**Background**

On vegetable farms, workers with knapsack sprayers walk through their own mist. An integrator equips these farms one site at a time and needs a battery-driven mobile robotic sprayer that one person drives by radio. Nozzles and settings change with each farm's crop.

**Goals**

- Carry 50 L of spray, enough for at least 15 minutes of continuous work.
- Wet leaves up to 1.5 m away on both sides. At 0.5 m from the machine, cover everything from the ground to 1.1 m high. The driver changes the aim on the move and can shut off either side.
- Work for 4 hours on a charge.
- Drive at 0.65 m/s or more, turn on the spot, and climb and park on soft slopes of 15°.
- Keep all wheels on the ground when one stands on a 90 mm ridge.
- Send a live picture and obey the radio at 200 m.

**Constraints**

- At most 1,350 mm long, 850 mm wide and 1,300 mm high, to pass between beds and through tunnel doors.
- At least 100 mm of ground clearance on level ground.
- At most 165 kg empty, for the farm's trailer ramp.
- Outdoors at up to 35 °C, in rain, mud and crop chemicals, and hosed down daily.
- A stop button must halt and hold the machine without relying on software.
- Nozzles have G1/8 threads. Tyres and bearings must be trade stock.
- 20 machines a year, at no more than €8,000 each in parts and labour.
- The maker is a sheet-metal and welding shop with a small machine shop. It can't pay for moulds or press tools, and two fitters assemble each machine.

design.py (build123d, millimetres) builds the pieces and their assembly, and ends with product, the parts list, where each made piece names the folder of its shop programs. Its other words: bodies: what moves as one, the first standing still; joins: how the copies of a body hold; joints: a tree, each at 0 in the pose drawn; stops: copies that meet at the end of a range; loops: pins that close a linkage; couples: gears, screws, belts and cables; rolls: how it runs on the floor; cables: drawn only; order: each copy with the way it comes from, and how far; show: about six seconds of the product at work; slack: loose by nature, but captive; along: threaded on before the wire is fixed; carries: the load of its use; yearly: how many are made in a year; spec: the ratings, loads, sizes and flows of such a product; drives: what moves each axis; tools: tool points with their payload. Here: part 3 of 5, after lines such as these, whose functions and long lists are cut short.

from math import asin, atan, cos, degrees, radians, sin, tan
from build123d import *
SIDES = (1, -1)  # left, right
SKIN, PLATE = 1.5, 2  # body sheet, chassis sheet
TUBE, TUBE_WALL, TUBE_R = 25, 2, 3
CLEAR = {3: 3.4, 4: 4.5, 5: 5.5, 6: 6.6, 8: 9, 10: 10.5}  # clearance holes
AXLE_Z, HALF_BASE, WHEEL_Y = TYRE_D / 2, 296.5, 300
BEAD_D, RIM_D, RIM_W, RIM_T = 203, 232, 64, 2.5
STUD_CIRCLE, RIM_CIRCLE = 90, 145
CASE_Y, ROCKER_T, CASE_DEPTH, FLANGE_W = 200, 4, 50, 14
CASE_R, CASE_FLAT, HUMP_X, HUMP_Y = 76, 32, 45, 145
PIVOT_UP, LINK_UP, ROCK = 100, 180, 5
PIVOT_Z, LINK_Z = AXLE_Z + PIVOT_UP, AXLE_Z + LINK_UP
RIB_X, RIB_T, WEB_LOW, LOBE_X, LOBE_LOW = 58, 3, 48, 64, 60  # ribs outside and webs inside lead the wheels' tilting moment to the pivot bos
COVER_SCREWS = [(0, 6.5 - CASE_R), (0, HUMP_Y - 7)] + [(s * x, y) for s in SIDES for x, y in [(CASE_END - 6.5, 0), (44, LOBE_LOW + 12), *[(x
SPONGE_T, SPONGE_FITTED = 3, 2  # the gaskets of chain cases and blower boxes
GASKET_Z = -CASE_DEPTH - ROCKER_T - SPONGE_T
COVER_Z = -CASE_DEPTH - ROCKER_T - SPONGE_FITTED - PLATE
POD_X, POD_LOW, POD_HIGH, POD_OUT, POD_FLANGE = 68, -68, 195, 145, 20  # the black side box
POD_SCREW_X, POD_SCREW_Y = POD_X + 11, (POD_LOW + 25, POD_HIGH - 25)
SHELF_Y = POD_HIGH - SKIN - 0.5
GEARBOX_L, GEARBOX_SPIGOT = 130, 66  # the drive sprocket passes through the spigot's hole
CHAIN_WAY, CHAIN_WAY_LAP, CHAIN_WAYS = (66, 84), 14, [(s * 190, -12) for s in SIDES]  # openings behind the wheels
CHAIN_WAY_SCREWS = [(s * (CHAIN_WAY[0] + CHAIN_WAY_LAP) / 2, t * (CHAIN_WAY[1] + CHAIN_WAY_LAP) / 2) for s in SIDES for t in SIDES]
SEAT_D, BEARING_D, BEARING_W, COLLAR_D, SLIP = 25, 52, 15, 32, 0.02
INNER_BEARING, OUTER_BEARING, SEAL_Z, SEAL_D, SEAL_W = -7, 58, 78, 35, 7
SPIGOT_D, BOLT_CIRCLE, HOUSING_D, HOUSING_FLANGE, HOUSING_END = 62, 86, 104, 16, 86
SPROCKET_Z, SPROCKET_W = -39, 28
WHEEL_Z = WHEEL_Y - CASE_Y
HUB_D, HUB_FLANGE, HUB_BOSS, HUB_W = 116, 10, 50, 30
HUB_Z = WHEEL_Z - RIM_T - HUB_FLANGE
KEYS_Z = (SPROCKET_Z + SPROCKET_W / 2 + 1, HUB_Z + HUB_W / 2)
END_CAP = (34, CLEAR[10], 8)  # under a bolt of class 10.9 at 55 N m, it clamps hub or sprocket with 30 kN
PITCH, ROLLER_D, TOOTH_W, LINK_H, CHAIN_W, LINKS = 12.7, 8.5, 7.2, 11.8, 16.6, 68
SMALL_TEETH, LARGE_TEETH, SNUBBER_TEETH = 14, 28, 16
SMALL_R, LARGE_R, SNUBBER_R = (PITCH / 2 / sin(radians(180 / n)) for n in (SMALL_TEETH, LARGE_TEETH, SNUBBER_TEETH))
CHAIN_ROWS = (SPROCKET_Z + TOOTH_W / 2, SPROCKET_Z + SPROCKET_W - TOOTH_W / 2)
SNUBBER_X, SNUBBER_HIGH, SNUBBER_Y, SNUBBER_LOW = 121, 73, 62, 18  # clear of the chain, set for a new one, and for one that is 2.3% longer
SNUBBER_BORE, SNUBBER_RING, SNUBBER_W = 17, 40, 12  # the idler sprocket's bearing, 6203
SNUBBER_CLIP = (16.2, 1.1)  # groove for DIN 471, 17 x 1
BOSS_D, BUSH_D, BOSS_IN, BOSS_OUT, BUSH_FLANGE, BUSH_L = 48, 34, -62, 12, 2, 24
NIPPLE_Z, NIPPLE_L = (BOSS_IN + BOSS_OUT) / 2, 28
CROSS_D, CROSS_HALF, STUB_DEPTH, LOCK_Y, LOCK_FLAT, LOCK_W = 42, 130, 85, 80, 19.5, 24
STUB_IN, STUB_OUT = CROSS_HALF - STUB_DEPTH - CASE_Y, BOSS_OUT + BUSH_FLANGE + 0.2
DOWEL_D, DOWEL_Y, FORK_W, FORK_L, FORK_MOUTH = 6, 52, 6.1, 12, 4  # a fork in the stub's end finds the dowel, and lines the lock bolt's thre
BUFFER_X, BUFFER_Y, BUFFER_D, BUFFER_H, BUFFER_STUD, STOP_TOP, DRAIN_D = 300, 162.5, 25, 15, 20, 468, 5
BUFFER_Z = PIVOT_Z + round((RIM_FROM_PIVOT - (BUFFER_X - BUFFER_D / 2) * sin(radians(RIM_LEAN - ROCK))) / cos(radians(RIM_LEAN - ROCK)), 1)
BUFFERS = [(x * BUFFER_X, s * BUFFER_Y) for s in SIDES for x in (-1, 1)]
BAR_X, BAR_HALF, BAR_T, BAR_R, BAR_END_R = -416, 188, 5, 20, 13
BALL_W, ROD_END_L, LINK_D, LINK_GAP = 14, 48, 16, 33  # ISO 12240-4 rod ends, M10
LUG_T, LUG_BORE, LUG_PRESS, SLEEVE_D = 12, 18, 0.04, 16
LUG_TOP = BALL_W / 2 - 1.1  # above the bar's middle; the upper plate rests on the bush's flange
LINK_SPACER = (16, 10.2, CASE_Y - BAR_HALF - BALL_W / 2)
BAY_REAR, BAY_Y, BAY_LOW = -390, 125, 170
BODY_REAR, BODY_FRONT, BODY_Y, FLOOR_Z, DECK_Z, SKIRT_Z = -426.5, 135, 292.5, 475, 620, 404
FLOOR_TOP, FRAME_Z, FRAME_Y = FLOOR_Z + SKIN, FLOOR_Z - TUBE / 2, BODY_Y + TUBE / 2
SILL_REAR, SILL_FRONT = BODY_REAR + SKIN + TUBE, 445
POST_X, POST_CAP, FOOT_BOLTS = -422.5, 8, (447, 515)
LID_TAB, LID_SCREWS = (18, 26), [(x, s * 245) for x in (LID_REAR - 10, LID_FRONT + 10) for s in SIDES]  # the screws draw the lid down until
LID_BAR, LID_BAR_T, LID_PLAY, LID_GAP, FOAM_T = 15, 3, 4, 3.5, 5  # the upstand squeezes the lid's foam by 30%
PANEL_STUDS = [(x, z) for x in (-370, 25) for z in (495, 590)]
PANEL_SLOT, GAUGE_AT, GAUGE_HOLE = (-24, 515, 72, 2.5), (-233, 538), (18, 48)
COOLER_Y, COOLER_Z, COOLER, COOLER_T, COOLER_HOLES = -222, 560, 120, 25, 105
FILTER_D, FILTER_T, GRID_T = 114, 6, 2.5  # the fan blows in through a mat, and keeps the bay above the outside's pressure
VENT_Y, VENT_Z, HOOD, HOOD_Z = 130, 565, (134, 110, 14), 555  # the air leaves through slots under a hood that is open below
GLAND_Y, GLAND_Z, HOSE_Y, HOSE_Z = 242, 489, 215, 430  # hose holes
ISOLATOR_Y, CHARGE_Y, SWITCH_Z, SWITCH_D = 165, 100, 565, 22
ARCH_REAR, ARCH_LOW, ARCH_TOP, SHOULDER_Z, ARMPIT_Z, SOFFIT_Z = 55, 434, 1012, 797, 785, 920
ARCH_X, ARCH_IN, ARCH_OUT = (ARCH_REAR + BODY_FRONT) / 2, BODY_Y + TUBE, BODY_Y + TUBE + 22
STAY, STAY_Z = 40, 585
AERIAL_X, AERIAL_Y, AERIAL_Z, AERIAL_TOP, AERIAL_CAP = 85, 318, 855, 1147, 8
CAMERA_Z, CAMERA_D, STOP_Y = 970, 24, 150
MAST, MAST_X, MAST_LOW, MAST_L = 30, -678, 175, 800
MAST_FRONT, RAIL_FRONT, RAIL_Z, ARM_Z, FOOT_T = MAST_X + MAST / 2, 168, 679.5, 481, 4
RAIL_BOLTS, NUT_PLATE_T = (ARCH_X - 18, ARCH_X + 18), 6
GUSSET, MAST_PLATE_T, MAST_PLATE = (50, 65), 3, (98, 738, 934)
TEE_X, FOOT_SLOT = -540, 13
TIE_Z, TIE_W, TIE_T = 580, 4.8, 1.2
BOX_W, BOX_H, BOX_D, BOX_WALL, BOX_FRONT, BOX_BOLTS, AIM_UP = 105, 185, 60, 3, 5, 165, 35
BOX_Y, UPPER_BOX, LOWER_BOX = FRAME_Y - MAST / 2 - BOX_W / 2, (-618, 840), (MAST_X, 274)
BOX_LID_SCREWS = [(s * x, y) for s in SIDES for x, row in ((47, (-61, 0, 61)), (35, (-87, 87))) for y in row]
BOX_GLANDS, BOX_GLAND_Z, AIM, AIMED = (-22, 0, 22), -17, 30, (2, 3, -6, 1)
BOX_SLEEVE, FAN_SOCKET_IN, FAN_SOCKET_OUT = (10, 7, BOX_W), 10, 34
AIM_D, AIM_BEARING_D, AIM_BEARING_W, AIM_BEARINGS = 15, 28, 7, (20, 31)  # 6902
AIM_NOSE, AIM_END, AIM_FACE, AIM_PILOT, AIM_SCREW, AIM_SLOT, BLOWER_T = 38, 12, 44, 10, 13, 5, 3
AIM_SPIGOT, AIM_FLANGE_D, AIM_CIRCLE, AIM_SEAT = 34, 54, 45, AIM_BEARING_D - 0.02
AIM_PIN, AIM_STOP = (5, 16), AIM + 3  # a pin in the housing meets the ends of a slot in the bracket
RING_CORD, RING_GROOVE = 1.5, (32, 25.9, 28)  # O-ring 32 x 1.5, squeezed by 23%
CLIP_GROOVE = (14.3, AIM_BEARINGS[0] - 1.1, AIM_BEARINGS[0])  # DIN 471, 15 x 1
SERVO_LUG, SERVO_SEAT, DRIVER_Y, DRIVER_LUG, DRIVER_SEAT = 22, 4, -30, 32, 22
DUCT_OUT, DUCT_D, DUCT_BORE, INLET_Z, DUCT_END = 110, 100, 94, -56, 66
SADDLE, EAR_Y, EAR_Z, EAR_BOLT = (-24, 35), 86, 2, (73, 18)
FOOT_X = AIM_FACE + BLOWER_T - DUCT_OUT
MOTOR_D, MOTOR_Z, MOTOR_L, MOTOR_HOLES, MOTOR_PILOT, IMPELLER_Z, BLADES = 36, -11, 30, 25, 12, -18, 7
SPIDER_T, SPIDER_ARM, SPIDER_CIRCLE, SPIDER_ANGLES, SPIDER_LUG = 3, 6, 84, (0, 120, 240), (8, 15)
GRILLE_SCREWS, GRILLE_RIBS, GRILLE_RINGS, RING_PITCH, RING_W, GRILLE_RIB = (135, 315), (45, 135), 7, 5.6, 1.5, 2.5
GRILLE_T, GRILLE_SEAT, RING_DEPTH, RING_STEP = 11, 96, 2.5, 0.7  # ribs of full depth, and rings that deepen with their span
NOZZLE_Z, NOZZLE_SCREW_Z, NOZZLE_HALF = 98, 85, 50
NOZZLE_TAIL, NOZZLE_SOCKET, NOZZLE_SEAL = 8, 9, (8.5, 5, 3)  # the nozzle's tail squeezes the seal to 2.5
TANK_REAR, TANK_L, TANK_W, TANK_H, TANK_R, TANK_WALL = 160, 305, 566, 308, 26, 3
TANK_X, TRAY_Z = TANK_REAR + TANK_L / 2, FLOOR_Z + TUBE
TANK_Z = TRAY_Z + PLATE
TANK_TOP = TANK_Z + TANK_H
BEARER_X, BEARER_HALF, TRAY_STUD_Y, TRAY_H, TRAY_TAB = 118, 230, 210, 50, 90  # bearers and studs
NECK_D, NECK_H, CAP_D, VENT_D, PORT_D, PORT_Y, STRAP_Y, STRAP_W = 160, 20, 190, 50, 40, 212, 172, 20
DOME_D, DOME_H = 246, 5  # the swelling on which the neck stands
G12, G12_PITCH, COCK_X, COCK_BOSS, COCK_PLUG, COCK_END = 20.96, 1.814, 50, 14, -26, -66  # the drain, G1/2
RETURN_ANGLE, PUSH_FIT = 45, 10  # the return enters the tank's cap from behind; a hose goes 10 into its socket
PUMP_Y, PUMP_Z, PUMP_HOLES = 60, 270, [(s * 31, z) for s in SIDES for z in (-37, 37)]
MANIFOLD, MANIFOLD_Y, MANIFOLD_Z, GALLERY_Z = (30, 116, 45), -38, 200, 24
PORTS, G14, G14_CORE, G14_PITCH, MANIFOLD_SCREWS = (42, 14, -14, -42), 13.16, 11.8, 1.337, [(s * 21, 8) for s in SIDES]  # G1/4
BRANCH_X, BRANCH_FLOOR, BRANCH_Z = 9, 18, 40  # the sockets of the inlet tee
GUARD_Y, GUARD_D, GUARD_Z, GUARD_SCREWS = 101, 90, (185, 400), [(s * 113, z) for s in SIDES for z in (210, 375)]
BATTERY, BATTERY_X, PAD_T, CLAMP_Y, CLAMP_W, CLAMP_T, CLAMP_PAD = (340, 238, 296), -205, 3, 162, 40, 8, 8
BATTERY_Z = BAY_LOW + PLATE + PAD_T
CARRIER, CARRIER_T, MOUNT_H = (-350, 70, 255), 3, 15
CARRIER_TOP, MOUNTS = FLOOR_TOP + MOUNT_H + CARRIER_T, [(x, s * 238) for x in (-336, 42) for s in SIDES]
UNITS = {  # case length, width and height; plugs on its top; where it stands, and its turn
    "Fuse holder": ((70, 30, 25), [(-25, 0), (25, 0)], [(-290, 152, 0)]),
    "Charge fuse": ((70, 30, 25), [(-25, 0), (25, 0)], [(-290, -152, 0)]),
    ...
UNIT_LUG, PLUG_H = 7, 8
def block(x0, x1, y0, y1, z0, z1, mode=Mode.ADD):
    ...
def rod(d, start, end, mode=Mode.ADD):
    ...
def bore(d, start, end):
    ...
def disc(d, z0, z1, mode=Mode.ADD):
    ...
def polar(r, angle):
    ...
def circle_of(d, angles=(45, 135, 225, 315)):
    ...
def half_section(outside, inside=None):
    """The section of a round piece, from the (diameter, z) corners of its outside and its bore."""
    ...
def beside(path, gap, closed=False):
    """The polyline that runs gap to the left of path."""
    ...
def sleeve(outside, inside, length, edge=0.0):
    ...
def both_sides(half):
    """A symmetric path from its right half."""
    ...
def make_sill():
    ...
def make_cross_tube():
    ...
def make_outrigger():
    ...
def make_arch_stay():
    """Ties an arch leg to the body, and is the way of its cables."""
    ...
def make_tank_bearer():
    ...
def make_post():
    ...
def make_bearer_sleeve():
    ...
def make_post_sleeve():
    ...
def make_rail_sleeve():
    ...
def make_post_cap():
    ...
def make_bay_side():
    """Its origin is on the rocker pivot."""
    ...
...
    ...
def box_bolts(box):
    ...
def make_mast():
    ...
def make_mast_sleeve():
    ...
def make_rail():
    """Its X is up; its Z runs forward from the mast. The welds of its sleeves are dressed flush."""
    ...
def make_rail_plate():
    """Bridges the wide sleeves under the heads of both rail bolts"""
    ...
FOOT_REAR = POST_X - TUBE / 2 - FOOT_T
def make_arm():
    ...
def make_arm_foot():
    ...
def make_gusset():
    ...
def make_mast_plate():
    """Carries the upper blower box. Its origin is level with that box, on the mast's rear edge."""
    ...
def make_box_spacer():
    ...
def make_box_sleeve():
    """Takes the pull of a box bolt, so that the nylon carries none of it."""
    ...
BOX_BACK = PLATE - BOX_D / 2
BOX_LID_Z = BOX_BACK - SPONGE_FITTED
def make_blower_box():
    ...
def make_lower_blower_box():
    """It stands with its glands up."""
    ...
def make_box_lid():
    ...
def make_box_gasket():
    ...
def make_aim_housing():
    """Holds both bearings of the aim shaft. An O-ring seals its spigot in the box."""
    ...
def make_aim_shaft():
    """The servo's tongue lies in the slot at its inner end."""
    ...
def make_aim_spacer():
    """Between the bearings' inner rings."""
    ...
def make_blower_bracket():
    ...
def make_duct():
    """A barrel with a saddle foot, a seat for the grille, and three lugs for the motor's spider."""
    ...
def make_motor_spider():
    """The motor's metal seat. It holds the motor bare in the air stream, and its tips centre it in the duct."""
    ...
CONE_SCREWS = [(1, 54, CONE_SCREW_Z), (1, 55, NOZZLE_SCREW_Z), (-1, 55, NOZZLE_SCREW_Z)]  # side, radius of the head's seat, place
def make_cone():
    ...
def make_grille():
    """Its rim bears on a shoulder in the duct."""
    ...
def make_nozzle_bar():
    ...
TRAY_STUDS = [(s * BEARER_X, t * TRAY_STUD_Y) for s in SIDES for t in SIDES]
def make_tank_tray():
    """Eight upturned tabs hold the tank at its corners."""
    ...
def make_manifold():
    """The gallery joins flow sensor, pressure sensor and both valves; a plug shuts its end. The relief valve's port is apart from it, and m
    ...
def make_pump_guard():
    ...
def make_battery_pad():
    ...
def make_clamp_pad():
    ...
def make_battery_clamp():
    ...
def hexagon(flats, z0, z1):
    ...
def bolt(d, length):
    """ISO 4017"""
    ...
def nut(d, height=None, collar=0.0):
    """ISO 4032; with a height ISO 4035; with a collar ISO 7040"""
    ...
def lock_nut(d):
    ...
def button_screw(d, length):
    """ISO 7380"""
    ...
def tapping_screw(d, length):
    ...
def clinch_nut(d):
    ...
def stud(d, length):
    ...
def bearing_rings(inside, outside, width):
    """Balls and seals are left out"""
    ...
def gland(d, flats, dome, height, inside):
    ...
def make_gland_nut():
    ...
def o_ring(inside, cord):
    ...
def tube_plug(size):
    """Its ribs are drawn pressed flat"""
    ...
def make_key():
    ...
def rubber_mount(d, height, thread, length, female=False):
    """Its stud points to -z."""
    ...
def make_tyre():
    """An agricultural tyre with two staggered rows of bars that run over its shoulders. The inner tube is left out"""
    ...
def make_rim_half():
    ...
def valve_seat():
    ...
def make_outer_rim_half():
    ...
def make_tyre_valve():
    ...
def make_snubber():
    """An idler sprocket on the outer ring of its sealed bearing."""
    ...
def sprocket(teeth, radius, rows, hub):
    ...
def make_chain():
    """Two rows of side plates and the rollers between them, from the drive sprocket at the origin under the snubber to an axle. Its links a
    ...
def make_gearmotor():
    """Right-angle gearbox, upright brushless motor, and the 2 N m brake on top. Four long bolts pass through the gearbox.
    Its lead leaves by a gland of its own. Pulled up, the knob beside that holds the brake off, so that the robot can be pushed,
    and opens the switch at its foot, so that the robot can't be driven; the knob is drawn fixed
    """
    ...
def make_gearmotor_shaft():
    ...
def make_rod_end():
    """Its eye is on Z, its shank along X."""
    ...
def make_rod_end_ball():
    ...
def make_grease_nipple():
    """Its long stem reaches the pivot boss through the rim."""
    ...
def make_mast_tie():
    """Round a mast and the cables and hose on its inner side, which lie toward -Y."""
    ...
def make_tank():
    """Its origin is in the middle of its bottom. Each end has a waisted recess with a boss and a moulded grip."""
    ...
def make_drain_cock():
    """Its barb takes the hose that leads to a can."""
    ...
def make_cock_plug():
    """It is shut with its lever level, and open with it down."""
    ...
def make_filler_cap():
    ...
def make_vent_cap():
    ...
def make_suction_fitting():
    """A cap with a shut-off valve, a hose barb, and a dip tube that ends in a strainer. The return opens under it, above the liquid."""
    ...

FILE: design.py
def make_strap():
    """A loop of webbing round tank, tray and bearers, with its buckle on top."""
    x, under, top = TANK_L / 2, -PLATE - TUBE, TANK_H
    with BuildPart() as strap:
        for grow, mode in ((1.5, Mode.ADD), (0, Mode.SUBTRACT)):
            with BuildSketch(Plane.XZ) as loop:
                Polygon(*beside(both_sides([(BEARER_X + TUBE / 2, under), (x, -PLATE - 1), (x, top)]), -grow, closed=True), align=None)
                fillet(loop.vertices().group_by(Axis.Y)[-1], TANK_R + grow)
            extrude(amount=STRAP_W / 2, both=True, mode=mode)
        block(40, 105, -STRAP_W / 2 - 3, STRAP_W / 2 + 3, top + 1, top + 16)
    return strap.part


PUMP_PORTS = [(38, 18, 105), (38, -18, 95)]  # the inlet's barb for 12 bore, and the floor of the outlet's socket for 10 tube


def make_pump():
    with BuildPart() as pump:
        block(0, 6, -36, 36, -45, 45)
        block(6, 20, -14, 14, -40, 40)
        rod(52, (38, 0, -65), (38, 0, 45))
        block(10, 66, -30, 30, 45, 85)
        block(60, 72, -6, 6, 20, 34)
        for (x, y, z), outside, inside, beyond in zip(PUMP_PORTS, (12, 17), (9, 10), (0, PUSH_FIT)):
            rod(outside, (x, y, 85), (x, y, z + beyond))
            bore(inside, (x, y, z - 20 + 2 * beyond), (x, y, z + beyond))
        for y, z in PUMP_HOLES:
            bore(CLEAR[5], (0, y, z), (6, y, z))
    return pump.part


def inline_unit(height, reach, tube):
    """A swivelling G1/4 stub with its O-ring below, a push-fit socket on top, and a coil, knob or plug that stands out along X."""
    with BuildPart() as unit:
        disc(G14, -9, 8)
        hexagon(17, 0, 6)
        block(-12, 12, -12, 12, 8, height - 15)
        rod(23, (12, 0, height / 2 - 6), (reach, 0, height / 2 - 6))
        disc(tube + 7, height - 15, height + PUSH_FIT)
        disc(tube, height, height + PUSH_FIT, Mode.SUBTRACT)
        disc(5, -9, height, Mode.SUBTRACT)
    return unit.part


def port_fitting(flats, height, reach):
    """A G1/4 plug or sensor, with its O-ring under the hexagon."""
    with BuildPart() as fitting:
        disc(G14, -8, 0)
        hexagon(flats, 0, height)
        if reach:
            disc(flats - 1, height, reach)
    return fitting.part


def make_inlet_tee():
    """A swivelling G1/4 stub with its O-ring, and two push-fit sockets that point along Y."""
    with BuildPart() as tee:
        add(port_fitting(17, 6, BRANCH_Z))
        block(-2 * BRANCH_X, 2 * BRANCH_X, -9, 9, BRANCH_Z - 9, BRANCH_Z + 9)
        for s in SIDES:
            rod(17, (s * BRANCH_X, 0, BRANCH_Z), (s * BRANCH_X, BRANCH_FLOOR + PUSH_FIT, BRANCH_Z))
            bore(10, (s * BRANCH_X, BRANCH_FLOOR, BRANCH_Z), (s * BRANCH_X, BRANCH_FLOOR + PUSH_FIT, BRANCH_Z))
            bore(7, (s * BRANCH_X, -4, BRANCH_Z), (s * BRANCH_X, BRANCH_FLOOR, BRANCH_Z))
        bore(6, (-BRANCH_X, 0, BRANCH_Z), (BRANCH_X, 0, BRANCH_Z))
        disc(7, -8, BRANCH_Z + 4, Mode.SUBTRACT)
    return tee.part


def make_tee():
    """A push-fit Y. It lies on z = 0, its inlet toward +X."""
    with BuildPart() as tee:
        block(-8, 8, -12, 12, 0, 13)
        rod(13, (8, 0, 6.5), (22, 0, 6.5))
        bore(8, (12, 0, 6.5), (22, 0, 6.5))
        for s in SIDES:
            rod(11, (-8, s * 6, 6.5), (-20, s * 6, 6.5))
            bore(6, (-11, s * 6, 6.5), (-20, s * 6, 6.5))
        Hole(2)
    return tee.part


NOZZLE_INLET = NOZZLE_Z - 28


def make_nozzle_holder():
    seat = NOZZLE_Z - SKIN
    with BuildPart() as holder:
        hexagon(17, seat - 12, seat)
        disc(13, NOZZLE_INLET, seat - 12)
        disc(9.73, seat - NOZZLE_SOCKET, seat, Mode.SUBTRACT)
        disc(6, NOZZLE_INLET, NOZZLE_INLET + PUSH_FIT, Mode.SUBTRACT)
        disc(4, NOZZLE_INLET, seat, Mode.SUBTRACT)
    return holder.part


def make_nozzle():
    with BuildPart() as nozzle:
        revolve(half_section([(9.73, NOZZLE_Z - NOZZLE_TAIL), (9.73, NOZZLE_Z + 6), (14, NOZZLE_Z + 6), (14, NOZZLE_Z + 13), (8, NOZZLE_Z + 17)]), Axis.Z)
        hexagon(15, NOZZLE_Z, NOZZLE_Z + 6)
        disc(5, NOZZLE_Z - NOZZLE_TAIL, NOZZLE_Z + 14, Mode.SUBTRACT)
        disc(1, NOZZLE_Z, NOZZLE_Z + 17, Mode.SUBTRACT)
    return nozzle.part


def make_fan_motor():
    with BuildPart() as motor:
        disc(MOTOR_D, MOTOR_Z, MOTOR_Z + MOTOR_L)
        disc(MOTOR_PILOT, MOTOR_Z - 2, MOTOR_Z)
        disc(8.1, MOTOR_Z - 2, MOTOR_Z + MOTOR_L - 6, Mode.SUBTRACT)
        for x, y in circle_of(MOTOR_HOLES):
            bore(3, (x, y, MOTOR_Z), (x, y, MOTOR_Z + 7))
    return motor.part


def make_fan_rotor():
    with BuildPart() as rotor:
        revolve(half_section([(5, IMPELLER_Z - 21), (5, IMPELLER_Z), (8, IMPELLER_Z), (8, MOTOR_Z + MOTOR_L - 6.1)]), Axis.Z)
        block(2, 3, -3, 3, IMPELLER_Z - 21, IMPELLER_Z, Mode.SUBTRACT)
    return rotor.part


def make_impeller():
    """It sits on the flat of the motor shaft. Its blades twist from 50 degrees at the root to 26 at the tip."""
    with BuildPart() as blade:
        for radius, chord, pitch in ((15, 21, 50), (48, 32, 26)):
            with BuildSketch(Plane.YZ.offset(radius)), Locations((0, -10)):
                Rectangle(chord, 1.8, rotation=-pitch)
        loft(ruled=True)
        disc(DUCT_BORE - 2, -30, 10, Mode.INTERSECT)
    with BuildPart() as impeller:
        revolve(half_section([(34, -22), (42, -18), (42, 0)], [(18, -22), (18, -13), (0, -13), (0, 0)]), Axis.Z)
        with PolarLocations(0, BLADES):
            add(blade.part)
        with BuildSketch():
            Circle(2.55)
            with Locations((3.05, 0)):
                Rectangle(2, 6, mode=Mode.SUBTRACT)
        extrude(amount=-13, mode=Mode.SUBTRACT)
    return impeller.part


def make_servo():
    with BuildPart() as servo:
        block(-14, 14, -34, 12, -25, 9)
        block(-SERVO_LUG - 5, SERVO_LUG + 5, -6, 6, SERVO_SEAT - 3, SERVO_SEAT)
        disc(8.1, -5, 9, Mode.SUBTRACT)
        with GridLocations(2 * SERVO_LUG, 0, 2, 1):
            Hole(CLEAR[3] / 2)
    return servo.part


def make_servo_output():
    """Its shaft ends in a coupling with a tongue."""
    with BuildPart() as output:
        revolve(half_section([(8, -4.9), (8, AIM_END - 2.5), (AIM_D, AIM_END - 2.5), (AIM_D, AIM_END + AIM_SLOT - 0.5)]), Axis.Z)
        for s in SIDES:
            block(-AIM_D, AIM_D, s * (AIM_SLOT / 2 - 0.04), s * AIM_D, AIM_END - 0.5, AIM_END + AIM_SLOT, Mode.SUBTRACT)
    return output.part


def make_fan_driver():
    """Its three keyed sockets face the lid."""
    with BuildPart() as driver:
        block(-28, 28, -16, 16, 2, DRIVER_SEAT - 4)
        with Locations(*[(x, 0, 2) for x in BOX_GLANDS]):
            Box(8, 20, 10, mode=Mode.SUBTRACT)
        block(-DRIVER_LUG - 5, DRIVER_LUG + 5, -6, 6, DRIVER_SEAT - 6, DRIVER_SEAT - 3)
        with GridLocations(2 * DRIVER_LUG, 0, 2, 1):
            Hole(CLEAR[3] / 2)
    return driver.part


def panel_unit(d, depth, *head):
    """A switch, socket, camera or antenna: a threaded barrel behind the panel, and its head as (diameter, z) corners."""
    with BuildPart() as unit:
        revolve(half_section([(d, -depth), (d, 0), *head]), Axis.Z)
    return unit.part


def make_isolator():
    with BuildPart() as isolator:
        add(panel_unit(SWITCH_D, 40, (44, 0), (44, 12), (20, 16)))
        block(-20, 20, -5, 5, 12, 28)
    return isolator.part


def make_gauge():
    """It snaps into the panel with a sprung arm at each end."""
    w, h = GAUGE_HOLE
    end = h / 2 - 0.15
    with BuildPart() as gauge:
        with BuildSketch():
            RectangleRounded(w - 0.3, h - 0.3, 1)
        extrude(amount=-14)
        with BuildSketch():
            RectangleRounded(w + 5, h + 5, 2)
        extrude(amount=1.5)
        block(3 - w / 2, w / 2 - 3, 3 - h / 2, h / 2 - 3, 0.5, 1.5, Mode.SUBTRACT)
        for s in SIDES:
            block(-5, 5, s * (end - 2.5), s * h, -12, 0, Mode.SUBTRACT)
            with BuildSketch(Plane.YZ):
                Polygon(*[(s * (end + y), z) for y, z in ((-1, -12), (0, -12), (0, -6), (0.7, -SKIN), (0, -SKIN), (0, -0.5), (-1, -0.5))][::s], align=None)
            extrude(amount=4, both=True)
    return gauge.part


def cooler_corners():
    return GridLocations(COOLER_HOLES, COOLER_HOLES, 2, 2)


def make_cooling_fan():
    with BuildPart() as frame:
        with BuildSketch():
            RectangleRounded(COOLER, COOLER, 5)
            Circle(COOLER / 2 - 3, mode=Mode.SUBTRACT)
            with cooler_corners():
                Circle(2.15, mode=Mode.SUBTRACT)
        extrude(amount=COOLER_T)
        with BuildSketch():
            Circle(21)
            for angle in (45, 135):
                Rectangle(COOLER, 5, rotation=angle)
        extrude(amount=3)
        disc(8, 3, 15)
    return frame.part


def make_cooling_rotor():
    with BuildPart() as rotor:
        disc(42, 4, COOLER_T - 2)
        with Locations((0, 0, 13.5)), PolarLocations(36, 7):
            Box(34, 26, 1.5, rotation=(35, 0, 0))
        disc(8.1, 4, 15.1, Mode.SUBTRACT)
    return rotor.part


def make_fan_guard():
    with BuildPart() as guard:
        with BuildSketch():
            RectangleRounded(COOLER, COOLER, 5)
            Circle(56, mode=Mode.SUBTRACT)
            for radius in range(48, 8, -8):
                Circle(radius)
                Circle(radius - 2, mode=Mode.SUBTRACT)
            for angle in (45, 135):
                Rectangle(COOLER, 2.5, rotation=angle)
            with cooler_corners():
                Circle(2.15, mode=Mode.SUBTRACT)
        extrude(amount=GRID_T)
    return guard.part


def make_filter_mat():
    with BuildPart() as mat:
        disc(FILTER_D, 0, FILTER_T)
    return mat.part


def make_filter_cover():
    """A second guard, on a rim that holds the mat."""
    with BuildPart() as cover:
        with BuildSketch():
            RectangleRounded(COOLER, COOLER, 5)
            Circle(FILTER_D / 2, mode=Mode.SUBTRACT)
            with cooler_corners():
                Circle(2.15, mode=Mode.SUBTRACT)
        extrude(amount=FILTER_T)
        with Locations((0, 0, FILTER_T)):
            add(make_fan_guard())
    return cover.part


TERMINALS = {"plus": (-60, 60), "minus": (60, -20), "charge": (-110, 60), "data": (105, 45)}


def make_battery():
    with BuildPart() as battery:
        with BuildSketch():
            RectangleRounded(*BATTERY[:2], 8)
        extrude(amount=BATTERY[2])
        for x, y in TERMINALS.values():
            rod(28, (x, y, BATTERY[2]), (x, y, BATTERY[2] + 16))
        for s in SIDES:  # lifting handles
            near, far = s * (BATTERY[0] / 2 - 26), s * (BATTERY[0] / 2 - 14)
            block(near, far, -55, 55, BATTERY[2], BATTERY[2] + 26)
            block(near, far, -47, 47, BATTERY[2], BATTERY[2] + 20, Mode.SUBTRACT)
    return battery.part


def cased_unit(name):
    """A sealed case with two lugs, cooling ribs and its plugs."""
    (length, width, height), plugs, _ = UNITS[name]
    with BuildPart() as unit:
        block(-length / 2, length / 2, -width / 2, width / 2, 0, height)
        block(-length / 2 - 2 * UNIT_LUG + 2, length / 2 + 2 * UNIT_LUG - 2, -8, 8, 0, 2)
        if length >= 90:
            with Locations((0, 0, height / 2)), GridLocations(length / 7, width, 6, 2):
                Box(8, 10, height, mode=Mode.SUBTRACT)
        with Locations(*[(x, y, height + PLUG_H / 2) for x, y in plugs]):
            Box(16, 16, PLUG_H)
        with GridLocations(length + 2 * UNIT_LUG, 0, 2, 1):
            Hole(CLEAR[4] / 2)
    return unit.part


# ---------------------------------------------------------------- where things stand

UP, DOWN, AHEAD, BACK, LEFT, RIGHT = (0, 0, 1), (0, 0, -1), (1, 0, 0), (-1, 0, 0), (0, 1, 0), (0, -1, 0)
HERE, FLIP = [Location()], Rot(180, 0, 0)


def at(origin, z_dir=UP, x_dir=None):
    return Location(Plane(origin, x_dir=x_dir, z_dir=z_dir))


def on(frames, *spots):
    return [frame * spot for frame in frames for spot in spots]


def up(z, spots=((0, 0),)):
    return [Pos(x, y, z) for x, y in spots]


def down(z, spots=((0, 0),)):
    return [Pos(x, y, z) * FLIP for x, y in spots]


def lay(piece, places):
    return [place * piece for place in places]


def spot(frame, *point):
    return tuple(round(v, 2) for v in (frame * Pos(*point)).position)


def heading(frame, *way):
    return tuple(round(v, 4) for v in (frame * Pos(*way)).position - frame.position)


ROCKERS = [at((0, s * CASE_Y, AXLE_Z), (0, s, 0), (-s, 0, 0)) for s in SIDES]
WHEELS = [(k, x * HALF_BASE * SIDES[k], teeth) for k in (0, 1) for x, teeth in ((1, 1), (-1, 2))]  # rocker, place on it, teeth that it is turned by
HOUSINGS = [ROCKERS[k] * Pos(x, 0) for k, x, _ in WHEELS]
AXLES = [housing * Rot(0, 0, teeth * 360 / LARGE_TEETH) for housing, (_, _, teeth) in zip(HOUSINGS, WHEELS)]
SPROCKETS = [axle * (Pos(0, 0, SPROCKET_Z + SPROCKET_W) * FLIP if x > 0 else Pos(0, 0, SPROCKET_Z)) for axle, (_, x, _) in zip(AXLES, WHEELS)]
CHAINS = [ROCKERS[k] * (Pos(0, 0, CHAIN_ROWS[1]) if x > 0 else Location((0, 0, CHAIN_ROWS[0]), (0, 180, 0))) for k, x, _ in WHEELS]
TYRES = [axle * Pos(0, 0, WHEEL_Z) * (FLIP if k == 0 else Location()) for axle, (k, _, _) in zip(AXLES, WHEELS)]
SNUBBER_SLOTS, CHAIN_HATCHES = on(ROCKERS, *[Pos(s * SNUBBER_X, SNUBBER_Y) for s in SIDES]), on(ROCKERS, *up(ROCKER_T, CHAIN_WAYS))
SNUBBERS = [SNUBBER_SLOTS[2 * k + (x < 0)] * Pos(0, 0, CHAIN_ROWS[x > 0] - SNUBBER_W / 2) for k, x, _ in WHEELS]
PIVOTS, LINK_EYES = on(ROCKERS, Pos(0, PIVOT_UP)), on(ROCKERS, Pos(0, LINK_UP))
ROD_ENDS = [place for s in SIDES for place in (at((0, s * BAR_HALF, LINK_Z), LEFT, BACK), at((BAR_X, s * BAR_HALF, LINK_Z), UP, AHEAD))]
BAR_PINS = [Pos(BAR_X, y, LINK_Z) for y in (BAR_HALF, 0, -BAR_HALF)]
CHEEKS = on(ROCKERS, *[Location((0, (POD_HIGH + POD_LOW) / 2, ROCKER_T), (0, 0, turn)) for turn in (0, 180)])
RIBS = on(ROCKERS, *[at((s * RIB_X, 0, 0), AHEAD, LEFT) for s in SIDES])
MOTOR_SOCKETS = down(FLOOR_Z, MOTOR_HOLES_AT)

BLOWERS = [(s, box, way) for s in SIDES for box, way in ((UPPER_BOX, 1), (LOWER_BOX, -1))]
BOXES = [at((x, s * BOX_Y, z), AHEAD, (0, way, 0)) for s, (x, z), way in BLOWERS]
AIMS = [at((x, s * BOX_Y, z + way * AIM_UP), AHEAD, (0, s, 0)) * Rot(0, 0, s * tilt) for (s, (x, z), way), tilt in zip(BLOWERS, AIMED)]
AIM_SEATS, DUCTS = on(BOXES, Pos(0, AIM_UP)), on(AIMS, at((0, 0, DUCT_OUT), AHEAD, UP))
AIM_HOUSINGS = [at(seat.position, AHEAD, (0, s, 0)) for seat, (s, _, _) in zip(AIM_SEATS, BLOWERS)]
BOX_HOLES = [box * at((s * way * x, -BOX_H / 2, BOX_GLAND_Z), RIGHT, AHEAD) for box, (s, _, way) in zip(BOXES, BLOWERS) for x in BOX_GLANDS]

FAN_SOCKETS, BOX_ENTRIES = BOX_HOLES[::3], [hole for k, hole in enumerate(BOX_HOLES) if k % 3]
BOX_SIDES = [at((box[0], s * (BOX_Y + BOX_W / 2), z), (0, s, 0), AHEAD) for s, box, _ in BLOWERS for z in box_bolts(box)]
BOX_HEADS = [side * Pos(0, 0, MAST + MAST_PLATE_T * (k % 4 < 2)) for k, side in enumerate(BOX_SIDES)]
EARS = on(DUCTS, *[at((FOOT_X, s * EAR_BOLT[0], EAR_BOLT[1]), AHEAD) for s in SIDES])

REAR_WALL = lambda y, z: at((BODY_REAR, y, z), BACK, LEFT)
BAY_WALL = lambda y, z: at((BODY_FRONT, y, z), AHEAD, LEFT)
FOOT_HOLES = [at((FOOT_REAR, s * FRAME_Y, z), BACK, LEFT) for s in SIDES for z in FOOT_BOLTS]
RAIL_HOLES = [at((x, s * ARCH_IN, RAIL_Z), (0, -s, 0)) for s in SIDES for x in RAIL_BOLTS]
PANEL_HOLES = [at((x, s * ARCH_IN, z), (0, -s, 0)) for s in SIDES for x, z in PANEL_STUDS]
TEES = [at((TEE_X, s * BODY_Y, ARM_Z), (0, -s, 0), AHEAD) for s in SIDES]
CAMERAS = [at((x, 0, CAMERA_Z), way, LEFT) for x, way in ((ARCH_REAR, BACK), (BODY_FRONT, AHEAD))]
STOP_AT = at((ARCH_X, STOP_Y, shoulder(STOP_Y)), (0, 1, 1), AHEAD)
SWITCHES = [REAR_WALL(ISOLATOR_Y, SWITCH_Z), REAR_WALL(CHARGE_Y, SWITCH_Z)]
WALL_GLANDS = [REAR_WALL(s * GLAND_Y, GLAND_Z) for s in SIDES]
COOLER_AT, TANK_AT = REAR_WALL(COOLER_Y, COOLER_Z), Pos(TANK_X, 0, TANK_Z)
COCK_AT, CAP_AT = TANK_AT * Pos(COCK_X, 0, -COCK_BOSS), Pos(TANK_X, PORT_Y, TANK_TOP)
PUMP_AT, MANIFOLD_AT, BATTERY_AT = Pos(BODY_FRONT, PUMP_Y, PUMP_Z), Pos(BODY_FRONT, MANIFOLD_Y, MANIFOLD_Z), Pos(BATTERY_X, 0, BATTERY_Z)
PORT_AT = [MANIFOLD_AT * Pos(MANIFOLD[0] / 2, y, MANIFOLD[2]) for y in PORTS]  # left valve, right valve, flow sensor, relief valve
SENSOR_AT, INLET_AT = (MANIFOLD_AT * at((MANIFOLD[0], y, GALLERY_Z), AHEAD, LEFT) for y in (0, PORTS[3]))
COIL = (-596, -506, 398, 252)  # spare cable under each arm: rear, front, bottom, and its place across
VALVE, RELIEF_VALVE, FLOW_SENSOR = (60, 52, 8), (55, 42, 8), (65, 30, 10)  # height, reach, tube

if __name__ == "__main__":
    axle_rings, aim_rings = bearing_rings(SEAT_D, BEARING_D, BEARING_W), bearing_rings(AIM_D, AIM_BEARING_D, AIM_BEARING_W)
    end_cap = make_end_cap()
    assembly = Compound(children=[
        *lay(make_bay_wrap(), HERE),  # Bay wrap
        *lay(make_bay_side(), [at((0, y, PIVOT_Z), RIGHT, AHEAD) for y in (BAY_Y, PLATE - BAY_Y)]),  # Bay side
        *lay(make_pivot_tube(), [at((0, 0, PIVOT_Z), LEFT, UP)]),  # Pivot tube
        *lay(make_bay_web(), [at((0, 0, PIVOT_Z), AHEAD, LEFT)]),  # Bay web
        *lay(stud(DOWEL_D, CROSS_D - 2), up(PIVOT_Z + 1 - CROSS_D / 2, [(0, s * DOWEL_Y) for s in SIDES])),  # Stub dowel
        *lay(make_bar_lug(), [Pos(BAR_X, 0, LINK_Z + LUG_TOP - LUG_T)]),  # Bar lug
        *lay(make_sill(), [at((SILL_REAR, s * (BAY_Y + TUBE / 2), FRAME_Z), AHEAD, UP) for s in SIDES]),  # Sill
        *lay(make_cross_tube(), [at((SILL_REAR - TUBE / 2, -BODY_Y, FRAME_Z), LEFT, UP)]),  # Cross tube
        *lay(make_outrigger(), [at((ARCH_X, s * (BAY_Y + TUBE), FRAME_Z), (0, s, 0), UP) for s in SIDES]),  # Outrigger
        *lay(make_stop_post(), up(STOP_LOW, BUFFERS)),  # Stop post
        *lay(make_post_cap(), up(STOP_LOW - POST_CAP, BUFFERS)),  # Stop cap
        *lay(make_tank_bearer(), [at((TANK_X + s * BEARER_X, 0, FLOOR_Z + TUBE / 2), LEFT, UP) for s in SIDES]),  # Tank bearer
        *lay(make_bearer_sleeve(), on([TANK_AT], *down(-PLATE, TRAY_STUDS))),  # Bearer sleeve
        *lay(make_body_tub(), HERE),  # Body tub
        *lay(make_body_shell(), HERE),  # Body shell
        *lay(make_vent_hood(), [at((BODY_FRONT + HOOD[2], VENT_Y, HOOD_Z), AHEAD, LEFT)]),  # Vent hood
        *lay(make_post(), [Pos(POST_X, s * FRAME_Y, SKIRT_Z) for s in SIDES]),  # Post
        *lay(make_post_sleeve(), on(FOOT_HOLES, *down(-FOOT_T))),  # Post sleeve
        *lay(make_post_cap(), [Pos(POST_X, s * FRAME_Y, RAIL_Z - TUBE / 2 - POST_CAP) for s in SIDES]),  # Post cap
        *lay(make_lid_bar(), [at((LID_X - LID_BAR_X, 0, DECK_Z), RIGHT, AHEAD), at((LID_X + LID_BAR_X, 0, DECK_Z), LEFT, BACK)]),  # Lid bar
        *lay(make_side_bar(), [at((LID_X, s * (LID_BAR_HALF - LID_BAR_T / 2), DECK_Z + LID_BAR / 2), AHEAD, LEFT) for s in SIDES]),  # Side bar
        *lay(make_arch_stay(), [at((ARCH_X, s * BODY_Y, STAY_Z), (0, s, 0), UP) for s in SIDES]),  # Arch stay
        *lay(make_arch_face(), [at((x, 0, 0), AHEAD, LEFT) for x in (ARCH_REAR, BODY_FRONT - SKIN)]),  # Arch face
        *lay(make_outer_strap(), [Pos(ARCH_X, 0, 0)]),  # Outer strap
        *lay(make_inner_strap(), [Pos(ARCH_X, 0, 0)]),  # Inner strap
        *lay(make_antenna_pod(), [at((AERIAL_X, s * AERIAL_Y, shoulder(AERIAL_Y)), UP, (0, s, 0)) for s in SIDES]),  # Antenna pod
        *lay(make_pod_cap(), [Pos(AERIAL_X, s * AERIAL_Y, AERIAL_Z - AERIAL_CAP) for s in SIDES]),  # Pod cap
        *lay(make_nut_plate(), [at((ARCH_X, s * (ARCH_IN + SKIN), RAIL_Z), (0, s, 0), AHEAD) for s in SIDES]),  # Nut plate
        *lay(clinch_nut(5), [BAY_WALL(y, z) * down(-PLATE)[0] for y, z in WET_SCREWS]),  # Bay clinch nut
        *lay(clinch_nut(5), down(FLOOR_Z, FLOOR_NUTS)),  # Floor clinch nut
        *lay(clinch_nut(5), down(DECK_Z - SKIN, LID_SCREWS)),  # Deck clinch nut
        *lay(tube_plug(TUBE), [at((SILL_FRONT, s * (BAY_Y + TUBE / 2), FRAME_Z), AHEAD, UP) for s in SIDES]),  # Sill plug
        *lay(rubber_mount(BUFFER_D, BUFFER_H, 8, BUFFER_STUD), down(BUFFER_Z + BUFFER_H, BUFFERS)),  # Buffer

        *lay(make_rocker_plate(), ROCKERS),  # Rocker plate
        *lay(make_upper_rim(), ROCKERS),  # Upper rim
        *lay(make_lower_rim(), ROCKERS),  # Lower rim
        *lay(make_case_flange(), on(ROCKERS, *up(-CASE_DEPTH - ROCKER_T))),  # Case flange
        *lay(make_rocker_rib(), on(RIBS, Pos(0, ROCKER_T))),  # Rocker rib
        *lay(make_case_web(), RIBS),  # Case web
        *lay(make_gland_shelf(), on(ROCKERS, at((0, SHELF_Y, ROCKER_T), RIGHT, AHEAD))),  # Gland shelf
        *lay(clinch_nut(6), on(ROCKERS, *down(0, circle_of(BOLT_CIRCLE)))),  # Rocker clinch nut
        *lay(make_pivot_boss(), PIVOTS),  # Pivot boss
        *lay(make_grease_nipple(), [at(spot(rocker, 0, HUMP_Y + 2, NIPPLE_Z), UP, AHEAD) for rocker in ROCKERS]),  # Grease nipple
        *lay(make_pivot_bush(), on(PIVOTS, *up(BOSS_IN), *down(BOSS_OUT))),  # Pivot bush
        *lay(make_stub_shaft(), PIVOTS),  # Stub shaft
        *lay(sleeve(44, 13.5, 4), on(PIVOTS, *up(STUB_OUT))),  # Pivot washer
        *lay(bolt(12, 20), on(PIVOTS, *up(STUB_OUT + 4))),  # Pivot bolt, thread lock
        *lay(bolt(10, 30), [Pos(0, s * LOCK_Y, PIVOT_Z + LOCK_FLAT) for s in SIDES]),  # Stub bolt, thread lock
        *lay(make_gearmotor(), ROCKERS),  # Gearmotor
        *lay(make_gearmotor_shaft(), ROCKERS),  # Gearmotor shaft
        *lay(sleeve(12, 6.4, 1.6), on(ROCKERS, *up(ROCKER_T + GEARBOX_L, circle_of(BOLT_CIRCLE)))),  # Gearmotor washer
        *lay(bolt(6, 140), on(ROCKERS, *up(ROCKER_T + GEARBOX_L + 1.6, circle_of(BOLT_CIRCLE)))),  # Gearmotor bolt, thread lock
        *lay(make_key(), on(ROCKERS, *up(KEYS_Z[0]))),  # Drive key
        *lay(sprocket(SMALL_TEETH, SMALL_R, (0, SPROCKET_W - TOOTH_W), 42), on(ROCKERS, *up(SPROCKET_Z))),  # Drive sprocket
        *lay(end_cap, on(ROCKERS, *down(SPROCKET_Z))),  # Drive cap
        *lay(bolt(10, 25), on(ROCKERS, *down(SPROCKET_Z - END_CAP[2]))),  # Drive bolt, thread lock
        *lay(make_chain(), CHAINS),  # Chain
        *lay(make_snubber_pin(), SNUBBER_SLOTS[::2]),  # Snubber pin
        *lay(make_long_snubber_pin(), SNUBBER_SLOTS[1::2]),  # Long snubber pin
        *lay(make_snubber(), SNUBBERS),  # Snubber
        *lay(bearing_rings(SNUBBER_BORE, SNUBBER_RING, SNUBBER_W)[0], SNUBBERS),  # Snubber inner ring
        *lay(sleeve(21, SNUBBER_CLIP[0], 1), on(SNUBBERS, FLIP)),  # Snubber circlip
        *lay(make_snubber_slider(), on(SNUBBER_SLOTS, *up(ROCKER_T))),  # Snubber slider
        *lay(sleeve(28, 10.5, 4), on(SNUBBER_SLOTS, *up(ROCKER_T + PLATE))),  # Snubber washer
        *lay(bolt(10, 20), on(SNUBBER_SLOTS, *up(ROCKER_T + PLATE + 4))),  # Snubber bolt, thread lock
        *lay(make_hatch_gasket(), CHAIN_HATCHES),  # Hatch gasket
        *lay(make_chain_hatch(), on(CHAIN_HATCHES, *up(SPONGE_FITTED))),  # Chain hatch
        *lay(button_screw(4, 8), on(CHAIN_HATCHES, *up(SPONGE_FITTED + PLATE, CHAIN_WAY_SCREWS))),  # Chain hatch screw, thread lock
        *lay(make_case_gasket(), on(ROCKERS, *up(GASKET_Z))),  # Case gasket
        *lay(make_chain_cover(), on(ROCKERS, *up(COVER_Z))),  # Chain cover
        *lay(button_screw(4, 8), on(ROCKERS, *down(COVER_Z, COVER_SCREWS))),  # Cover screw, thread lock
        *lay(make_side_box(), ROCKERS),  # Side box
        *lay(make_box_cheek(), CHEEKS),  # Box cheek
        *lay(button_screw(4, 6), on(ROCKERS, *up(ROCKER_T + SKIN, [(s * POD_SCREW_X, y) for s in SIDES for y in POD_SCREW_Y]))),  # Side box screw, thread lock

        *lay(make_axle_housing(), HOUSINGS),  # Axle housing
        *lay(bolt(8, 16), on(HOUSINGS, *down(0, circle_of(BOLT_CIRCLE)))),  # Housing bolt, thread lock
        *lay(axle_rings[1], on(HOUSINGS, *up(INNER_BEARING), *up(OUTER_BEARING))),  # Axle bearing outer
        *lay(axle_rings[0], on(AXLES, *up(INNER_BEARING), *up(OUTER_BEARING))),  # Axle bearing inner
        *lay(sleeve(BEARING_D, SEAL_D, SEAL_W), on(HOUSINGS, *up(SEAL_Z))),  # Lip seal
        *lay(make_bearing_spacer(), on(AXLES, *up(INNER_BEARING + BEARING_W))),  # Bearing spacer
        *lay(make_axle(), AXLES),  # Axle
        *lay(make_sprocket_ring(), on(AXLES, *up(SPROCKET_Z + SPROCKET_W))),  # Sprocket ring
        *lay(make_key(), on(AXLES, *up(KEYS_Z[0]), *up(KEYS_Z[1]))),  # Axle key
        *lay(sprocket(LARGE_TEETH, LARGE_R, (0,), 48), SPROCKETS),  # Axle sprocket
        *lay(make_wheel_hub(), on(AXLES, *up(HUB_Z))),  # Wheel hub
        *lay(end_cap, on(AXLES, *down(SPROCKET_Z), *up(HUB_Z + HUB_W))),  # End cap
        *lay(bolt(10, 25), on(AXLES, *down(SPROCKET_Z - END_CAP[2]), *up(HUB_Z + HUB_W + END_CAP[2]))),  # Axle bolt, thread lock
        *lay(bolt(12, 35), on(AXLES, *down(HUB_Z, circle_of(STUD_CIRCLE, range(0, 360, 90))))),  # Wheel stud, thread lock
        *lay(make_rim_half(), on(AXLES, *down(WHEEL_Z))),  # Rim half
        *lay(make_outer_rim_half(), on(AXLES, *up(WHEEL_Z))),  # Outer rim half
        *lay(make_tyre_valve(), on(AXLES, Pos(0, 0, WHEEL_Z) * Location(valve_seat()))),  # Tyre valve
        *lay(make_tyre(), TYRES),  # Tyre
        *lay(bolt(8, 16), on(AXLES, *down(WHEEL_Z - RIM_T, circle_of(RIM_CIRCLE)))),  # Rim bolt
        *lay(lock_nut(8), on(AXLES, *up(WHEEL_Z + RIM_T, circle_of(RIM_CIRCLE)))),  # Rim nut
        *lay(sleeve(24, 13, 2.5), on(AXLES, *up(WHEEL_Z + RIM_T, circle_of(STUD_CIRCLE, range(0, 360, 90))))),  # Wheel washer
        *lay(lock_nut(12), on(AXLES, *up(WHEEL_Z + RIM_T + 2.5, circle_of(STUD_CIRCLE, range(0, 360, 90))))),  # Wheel nut

        *lay(make_link_rod(), [at((BAR_X + LINK_GAP, s * BAR_HALF, LINK_Z), AHEAD) for s in SIDES]),  # Link rod
        *lay(make_rod_end(), ROD_ENDS),  # Rod end
        *lay(make_rod_end_ball(), ROD_ENDS),  # Rod end ball
        *lay(nut(10, 5), on(ROD_ENDS, at((LINK_GAP, 0, 0), BACK, LEFT))),  # Link jam nut
        *lay(make_link_spacer(), on(LINK_EYES, *down(0))),  # Link spacer
        *lay(bolt(10, 40), on(LINK_EYES, *up(ROCKER_T))),  # Link bolt
        *lay(lock_nut(10), on(LINK_EYES, *down(-LINK_SPACER[2] - BALL_W))),  # Link nut
        *lay(make_bar_bush(), on(BAR_PINS[1:2], *down(LUG_TOP))),  # Bar bush
        *lay(make_bar_sleeve(), on(BAR_PINS[1:2], *up(-BALL_W / 2))),  # Bar sleeve
        *lay(make_differential_plate(), on(BAR_PINS[1:2], *down(-BALL_W / 2), *up(BALL_W / 2))),  # Differential plate
        *lay(bolt(10, 40), on(BAR_PINS, *down(-BALL_W / 2 - BAR_T))),  # Bar bolt
        *lay(lock_nut(10), on(BAR_PINS, *up(BALL_W / 2 + BAR_T))),  # Bar nut

        *lay(make_mast(), [Pos(MAST_X, s * FRAME_Y, MAST_LOW) for s in SIDES]),  # Mast
        *lay(make_rail(), [at((MAST_FRONT, s * FRAME_Y, RAIL_Z), AHEAD, UP) for s in SIDES]),  # Rail
        *lay(make_mast_sleeve(), BOX_SIDES[2:4] + BOX_SIDES[6:8]),  # Mast sleeve
        *lay(make_rail_sleeve(), RAIL_HOLES),  # Rail sleeve
        *lay(make_rail_sleeve(), [Pos(POST_X, s * FRAME_Y, RAIL_Z - TUBE / 2) for s in SIDES]),  # Rail eye
        *lay(make_arm(), [at((MAST_FRONT, s * FRAME_Y, ARM_Z), AHEAD, (0, 0, s)) for s in SIDES]),  # Arm
        *lay(make_arm_foot(), [at((FOOT_REAR, s * FRAME_Y, ARM_Z), AHEAD, LEFT) for s in SIDES]),  # Arm foot
        *lay(make_gusset(), [at((MAST_FRONT, s * FRAME_Y, z), way, AHEAD) for s in SIDES for z, way in ((RAIL_Z - TUBE / 2, LEFT), (ARM_Z + TUBE / 2, RIGHT))]),  # Gusset
        *lay(make_mast_plate(), [at((MAST_X - MAST / 2, s * (FRAME_Y + (MAST + MAST_PLATE_T) / 2), UPPER_BOX[1]), RIGHT, AHEAD) for s in SIDES]),  # Mast plate
        *lay(tube_plug(MAST), [Pos(MAST_X, s * FRAME_Y, MAST_LOW + MAST_L) for s in SIDES]),  # Mast plug
        *lay(tube_plug(TUBE), [at((RAIL_FRONT, s * FRAME_Y, RAIL_Z), AHEAD, UP) for s in SIDES]),  # Rail plug
        *lay(sleeve(16, 8.4, 1.6), FOOT_HOLES),  # Foot washer
        *lay(bolt(8, 45), on(FOOT_HOLES, *up(1.6))),  # Foot bolt
        *lay(lock_nut(8), on(FOOT_HOLES, *down(-FOOT_T - TUBE))),  # Foot nut
        *lay(sleeve(23, 8.4, 4), [Pos(POST_X, s * FRAME_Y, RAIL_Z + TUBE / 2) for s in SIDES]),  # Post washer
        *lay(bolt(8, 40), [Pos(POST_X, s * FRAME_Y, RAIL_Z + TUBE / 2 + 4) for s in SIDES]),  # Post bolt, thread lock
        *lay(make_rail_plate(), [at((ARCH_X, s * BODY_Y, RAIL_Z), (0, -s, 0), AHEAD) for s in SIDES]),  # Rail plate
        *lay(bolt(6, 40), on(RAIL_HOLES, *up(TUBE + FOOT_T))),  # Rail bolt, thread lock
        *lay(make_tee(), TEES),  # Hose tee
        *lay(tapping_screw(3.5, 19), on(TEES, *up(13))),  # Tee screw
        *lay(make_mast_tie(), [at((MAST_X, s * FRAME_Y, TIE_Z), (0, 0, s), AHEAD) for s in SIDES]),  # Mast tie

        *lay(make_blower_box(), BOXES[::2]),  # Blower box
        *lay(make_lower_blower_box(), BOXES[1::2]),  # Lower blower box
        *lay(make_box_gasket(), on(BOXES, *down(BOX_BACK))),  # Box gasket
        *lay(make_box_lid(), on(BOXES, *down(BOX_LID_Z))),  # Box lid
        *lay(tapping_screw(2.9, 13), on(BOXES, *down(BOX_LID_Z - PLATE, BOX_LID_SCREWS))),  # Box lid screw
        *lay(gland(12, 15, 16.7, 22, 6.5), BOX_ENTRIES),  # Box gland
        *lay(panel_unit(12, FAN_SOCKET_IN, (16, 0), (16, 3), (12, 3), (12, FAN_SOCKET_OUT - 6), (7, FAN_SOCKET_OUT)), FAN_SOCKETS),  # Fan socket
        *lay(make_gland_nut(), on(BOX_HOLES, *down(-BOX_WALL))),  # Box gland nut
        *lay(make_box_sleeve(), on(BOX_SIDES, *down(0))),  # Box sleeve
        *lay(make_box_spacer(), BOX_SIDES[0:2] + BOX_SIDES[4:6]),  # Box spacer
        *lay(sleeve(12, 6.4, 1.6), [place for head, side in zip(BOX_HEADS, BOX_SIDES) for place in (head, side * down(-BOX_W)[0])]),  # Box washer
        *lay(bolt(6, 150), on(BOX_HEADS, *up(1.6))),  # Box bolt
        *lay(lock_nut(6), on(BOX_SIDES, *down(-BOX_W - 1.6))),  # Box nut
        *lay(make_aim_housing(), AIM_HOUSINGS),  # Aim housing
        *lay(stud(*AIM_PIN), on(AIM_HOUSINGS, Pos(AIM_CIRCLE / 2, 0, BOX_D / 2 + 0.5))),  # Aim stop pin
        *lay(o_ring(RING_GROOVE[0], RING_CORD), on(AIM_SEATS, *up(sum(RING_GROOVE[1:]) / 2))),  # Aim O-ring
        *lay(tapping_screw(2.9, 16), on(AIM_SEATS, *up(AIM_NOSE, circle_of(AIM_CIRCLE)))),  # Aim housing screw
        *lay(aim_rings[1], on(AIMS, *[Pos(0, 0, z) for z in AIM_BEARINGS])),  # Aim bearing outer
        *lay(aim_rings[0], on(AIMS, *[Pos(0, 0, z) for z in AIM_BEARINGS])),  # Aim bearing inner
        *lay(make_aim_shaft(), AIMS),  # Aim shaft
        *lay(make_aim_spacer(), on(AIMS, *down(AIM_BEARINGS[1]))),  # Aim spacer
        *lay(sleeve(18.5, CLIP_GROOVE[0], 1), on(AIMS, *down(CLIP_GROOVE[2]))),  # Circlip
        *lay(make_servo(), AIM_SEATS),  # Aim servo
        *lay(make_servo_output(), AIMS),  # Servo output
        *lay(make_fan_driver(), on(BOXES, Pos(0, DRIVER_Y))),  # Fan driver
        *lay(tapping_screw(2.9, 9.5), on(BOXES, *down(SERVO_SEAT - 3, [(s * SERVO_LUG, AIM_UP) for s in SIDES]), *down(DRIVER_SEAT - 6, [(s * DRIVER_LUG, DRIVER_Y) for s in SIDES]))),  # Servo screw
        *lay(make_blower_bracket(), on(AIMS, *up(AIM_FACE))),  # Blower bracket
        *lay(button_screw(4, 8), on(AIMS, *up(AIM_FACE + BLOWER_T, [(0, s * AIM_SCREW) for s in SIDES]))),  # Bracket screw, thread lock
        *lay(make_duct(), DUCTS),  # Duct
        *lay(bolt(5, 16), on(EARS, *up(4))),  # Duct bolt
        *lay(lock_nut(5), on(EARS, *down(-BLOWER_T))),  # Duct nut
        *lay(make_fan_motor(), DUCTS),  # Fan motor
        *lay(make_fan_rotor(), DUCTS),  # Fan rotor
        *lay(make_motor_spider(), on(DUCTS, *up(MOTOR_Z - SPIDER_T))),  # Motor spider
        *lay(button_screw(3, 8), on(DUCTS, *down(MOTOR_Z - SPIDER_T, circle_of(MOTOR_HOLES)))),  # Fan motor screw, thread lock
        *lay(tapping_screw(2.9, 13), on(DUCTS, *down(MOTOR_Z - SPIDER_T, circle_of(SPIDER_CIRCLE, SPIDER_ANGLES)))),  # Spider screw
        *lay(make_impeller(), on(DUCTS, *up(IMPELLER_Z))),  # Impeller
        *lay(lock_nut(5), on(DUCTS, *down(IMPELLER_Z - 13))),  # Impeller nut
        *lay(make_grille(), on(DUCTS, *up(INLET_Z))),  # Grille
        *lay(tapping_screw(2.9, 9.5), on(DUCTS, *[at((*polar(DUCT_D / 2, a), INLET_Z + GRILLE_T / 2), (*polar(1, a), 0)) for a in GRILLE_SCREWS])),  # Grille screw
        *lay(make_cone(), DUCTS),  # Cone
        *lay(tapping_screw(2.9, 9.5), on(DUCTS, *[at((s * x, 0, z), (s, 0, 0)) for s, x, z in CONE_SCREWS])),  # Cone screw
        *lay(make_nozzle_bar(), DUCTS),  # Nozzle bar
        *lay(make_nozzle_holder(), DUCTS),  # Nozzle holder
        *lay(sleeve(*NOZZLE_SEAL), on(DUCTS, *up(NOZZLE_Z - SKIN - NOZZLE_SOCKET))),  # Nozzle seal
        *lay(make_nozzle(), DUCTS),  # Nozzle

        *lay(make_pump(), [PUMP_AT]),  # Pump
        *lay(button_screw(5, 12), [BAY_WALL(y, z) * Pos(0, 0, 6) for y, z in WET_SCREWS[:4]]),  # Pump screw, thread lock
        *lay(make_manifold(), [MANIFOLD_AT]),  # Manifold
        *lay(bolt(5, 35), [BAY_WALL(y, z) * Pos(0, 0, MANIFOLD[0]) for y, z in WET_SCREWS[4:6]]),  # Manifold bolt, thread lock

        *lay(inline_unit(*VALVE), PORT_AT[:2]),  # Solenoid valve
        *lay(inline_unit(*RELIEF_VALVE), PORT_AT[3:]),  # Relief valve
        *lay(inline_unit(*FLOW_SENSOR), PORT_AT[2:3]),  # Flow sensor
        *lay(make_inlet_tee(), [INLET_AT]),  # Inlet tee
        *lay(port_fitting(19, 8, 32), [SENSOR_AT]),  # Pressure sensor
        *lay(port_fitting(17, 2.5, 0), [MANIFOLD_AT * at((MANIFOLD[0] / 2, MANIFOLD[1] / 2, GALLERY_Z), LEFT)]),  # Gallery plug
        *lay(make_pump_guard(), [Pos(BODY_FRONT, 0, 0)]),  # Pump guard
        *lay(button_screw(5, 8), [BAY_WALL(y, z) * Pos(0, 0, SKIN) for y, z in GUARD_SCREWS]),  # Guard screw, thread lock
        *lay(make_tank_tray(), [Pos(TANK_X, 0, TRAY_Z)]),  # Tank tray
        *lay(stud(6, 40), on([TANK_AT], *down(0, TRAY_STUDS))),  # Tray stud
        *lay(lock_nut(6), on([TANK_AT], *down(-PLATE - TUBE, TRAY_STUDS))),  # Tray nut
        *lay(make_tank(), [TANK_AT]),  # Tank
        *lay(make_drain_cock(), [COCK_AT]),  # Drain cock
        *lay(make_cock_plug(), [COCK_AT]),  # Cock plug
        *lay(make_filler_cap(), [Pos(TANK_X, 0, TANK_TOP + DOME_H)]),  # Filler cap
        *lay(make_vent_cap(), [Pos(TANK_X, 0, TANK_TOP + DOME_H)]),  # Vent cap
        *lay(make_suction_fitting(), [CAP_AT]),  # Suction fitting
        *lay(make_strap(), [Pos(TANK_X, s * STRAP_Y, TANK_Z) for s in SIDES]),  # Tank strap

        *lay(make_battery_pad(), [Pos(BATTERY_X, 0, BAY_LOW + PLATE)]),  # Battery pad
        *lay(make_battery(), [BATTERY_AT]),  # Battery
        *lay(make_clamp_pad(), [Pos(BATTERY_X, 0, FLOOR_TOP - CLAMP_PAD)]),  # Clamp pad
        *lay(make_battery_clamp(), [Pos(BATTERY_X, 0, FLOOR_TOP)]),  # Battery clamp
        *lay(button_screw(5, 16), up(FLOOR_TOP + CLAMP_T, FLOOR_NUTS[4:])),  # Clamp screw, thread lock
        *lay(rubber_mount(20, MOUNT_H, 5, 6, female=True), up(FLOOR_TOP, MOUNTS)),  # Rubber mount
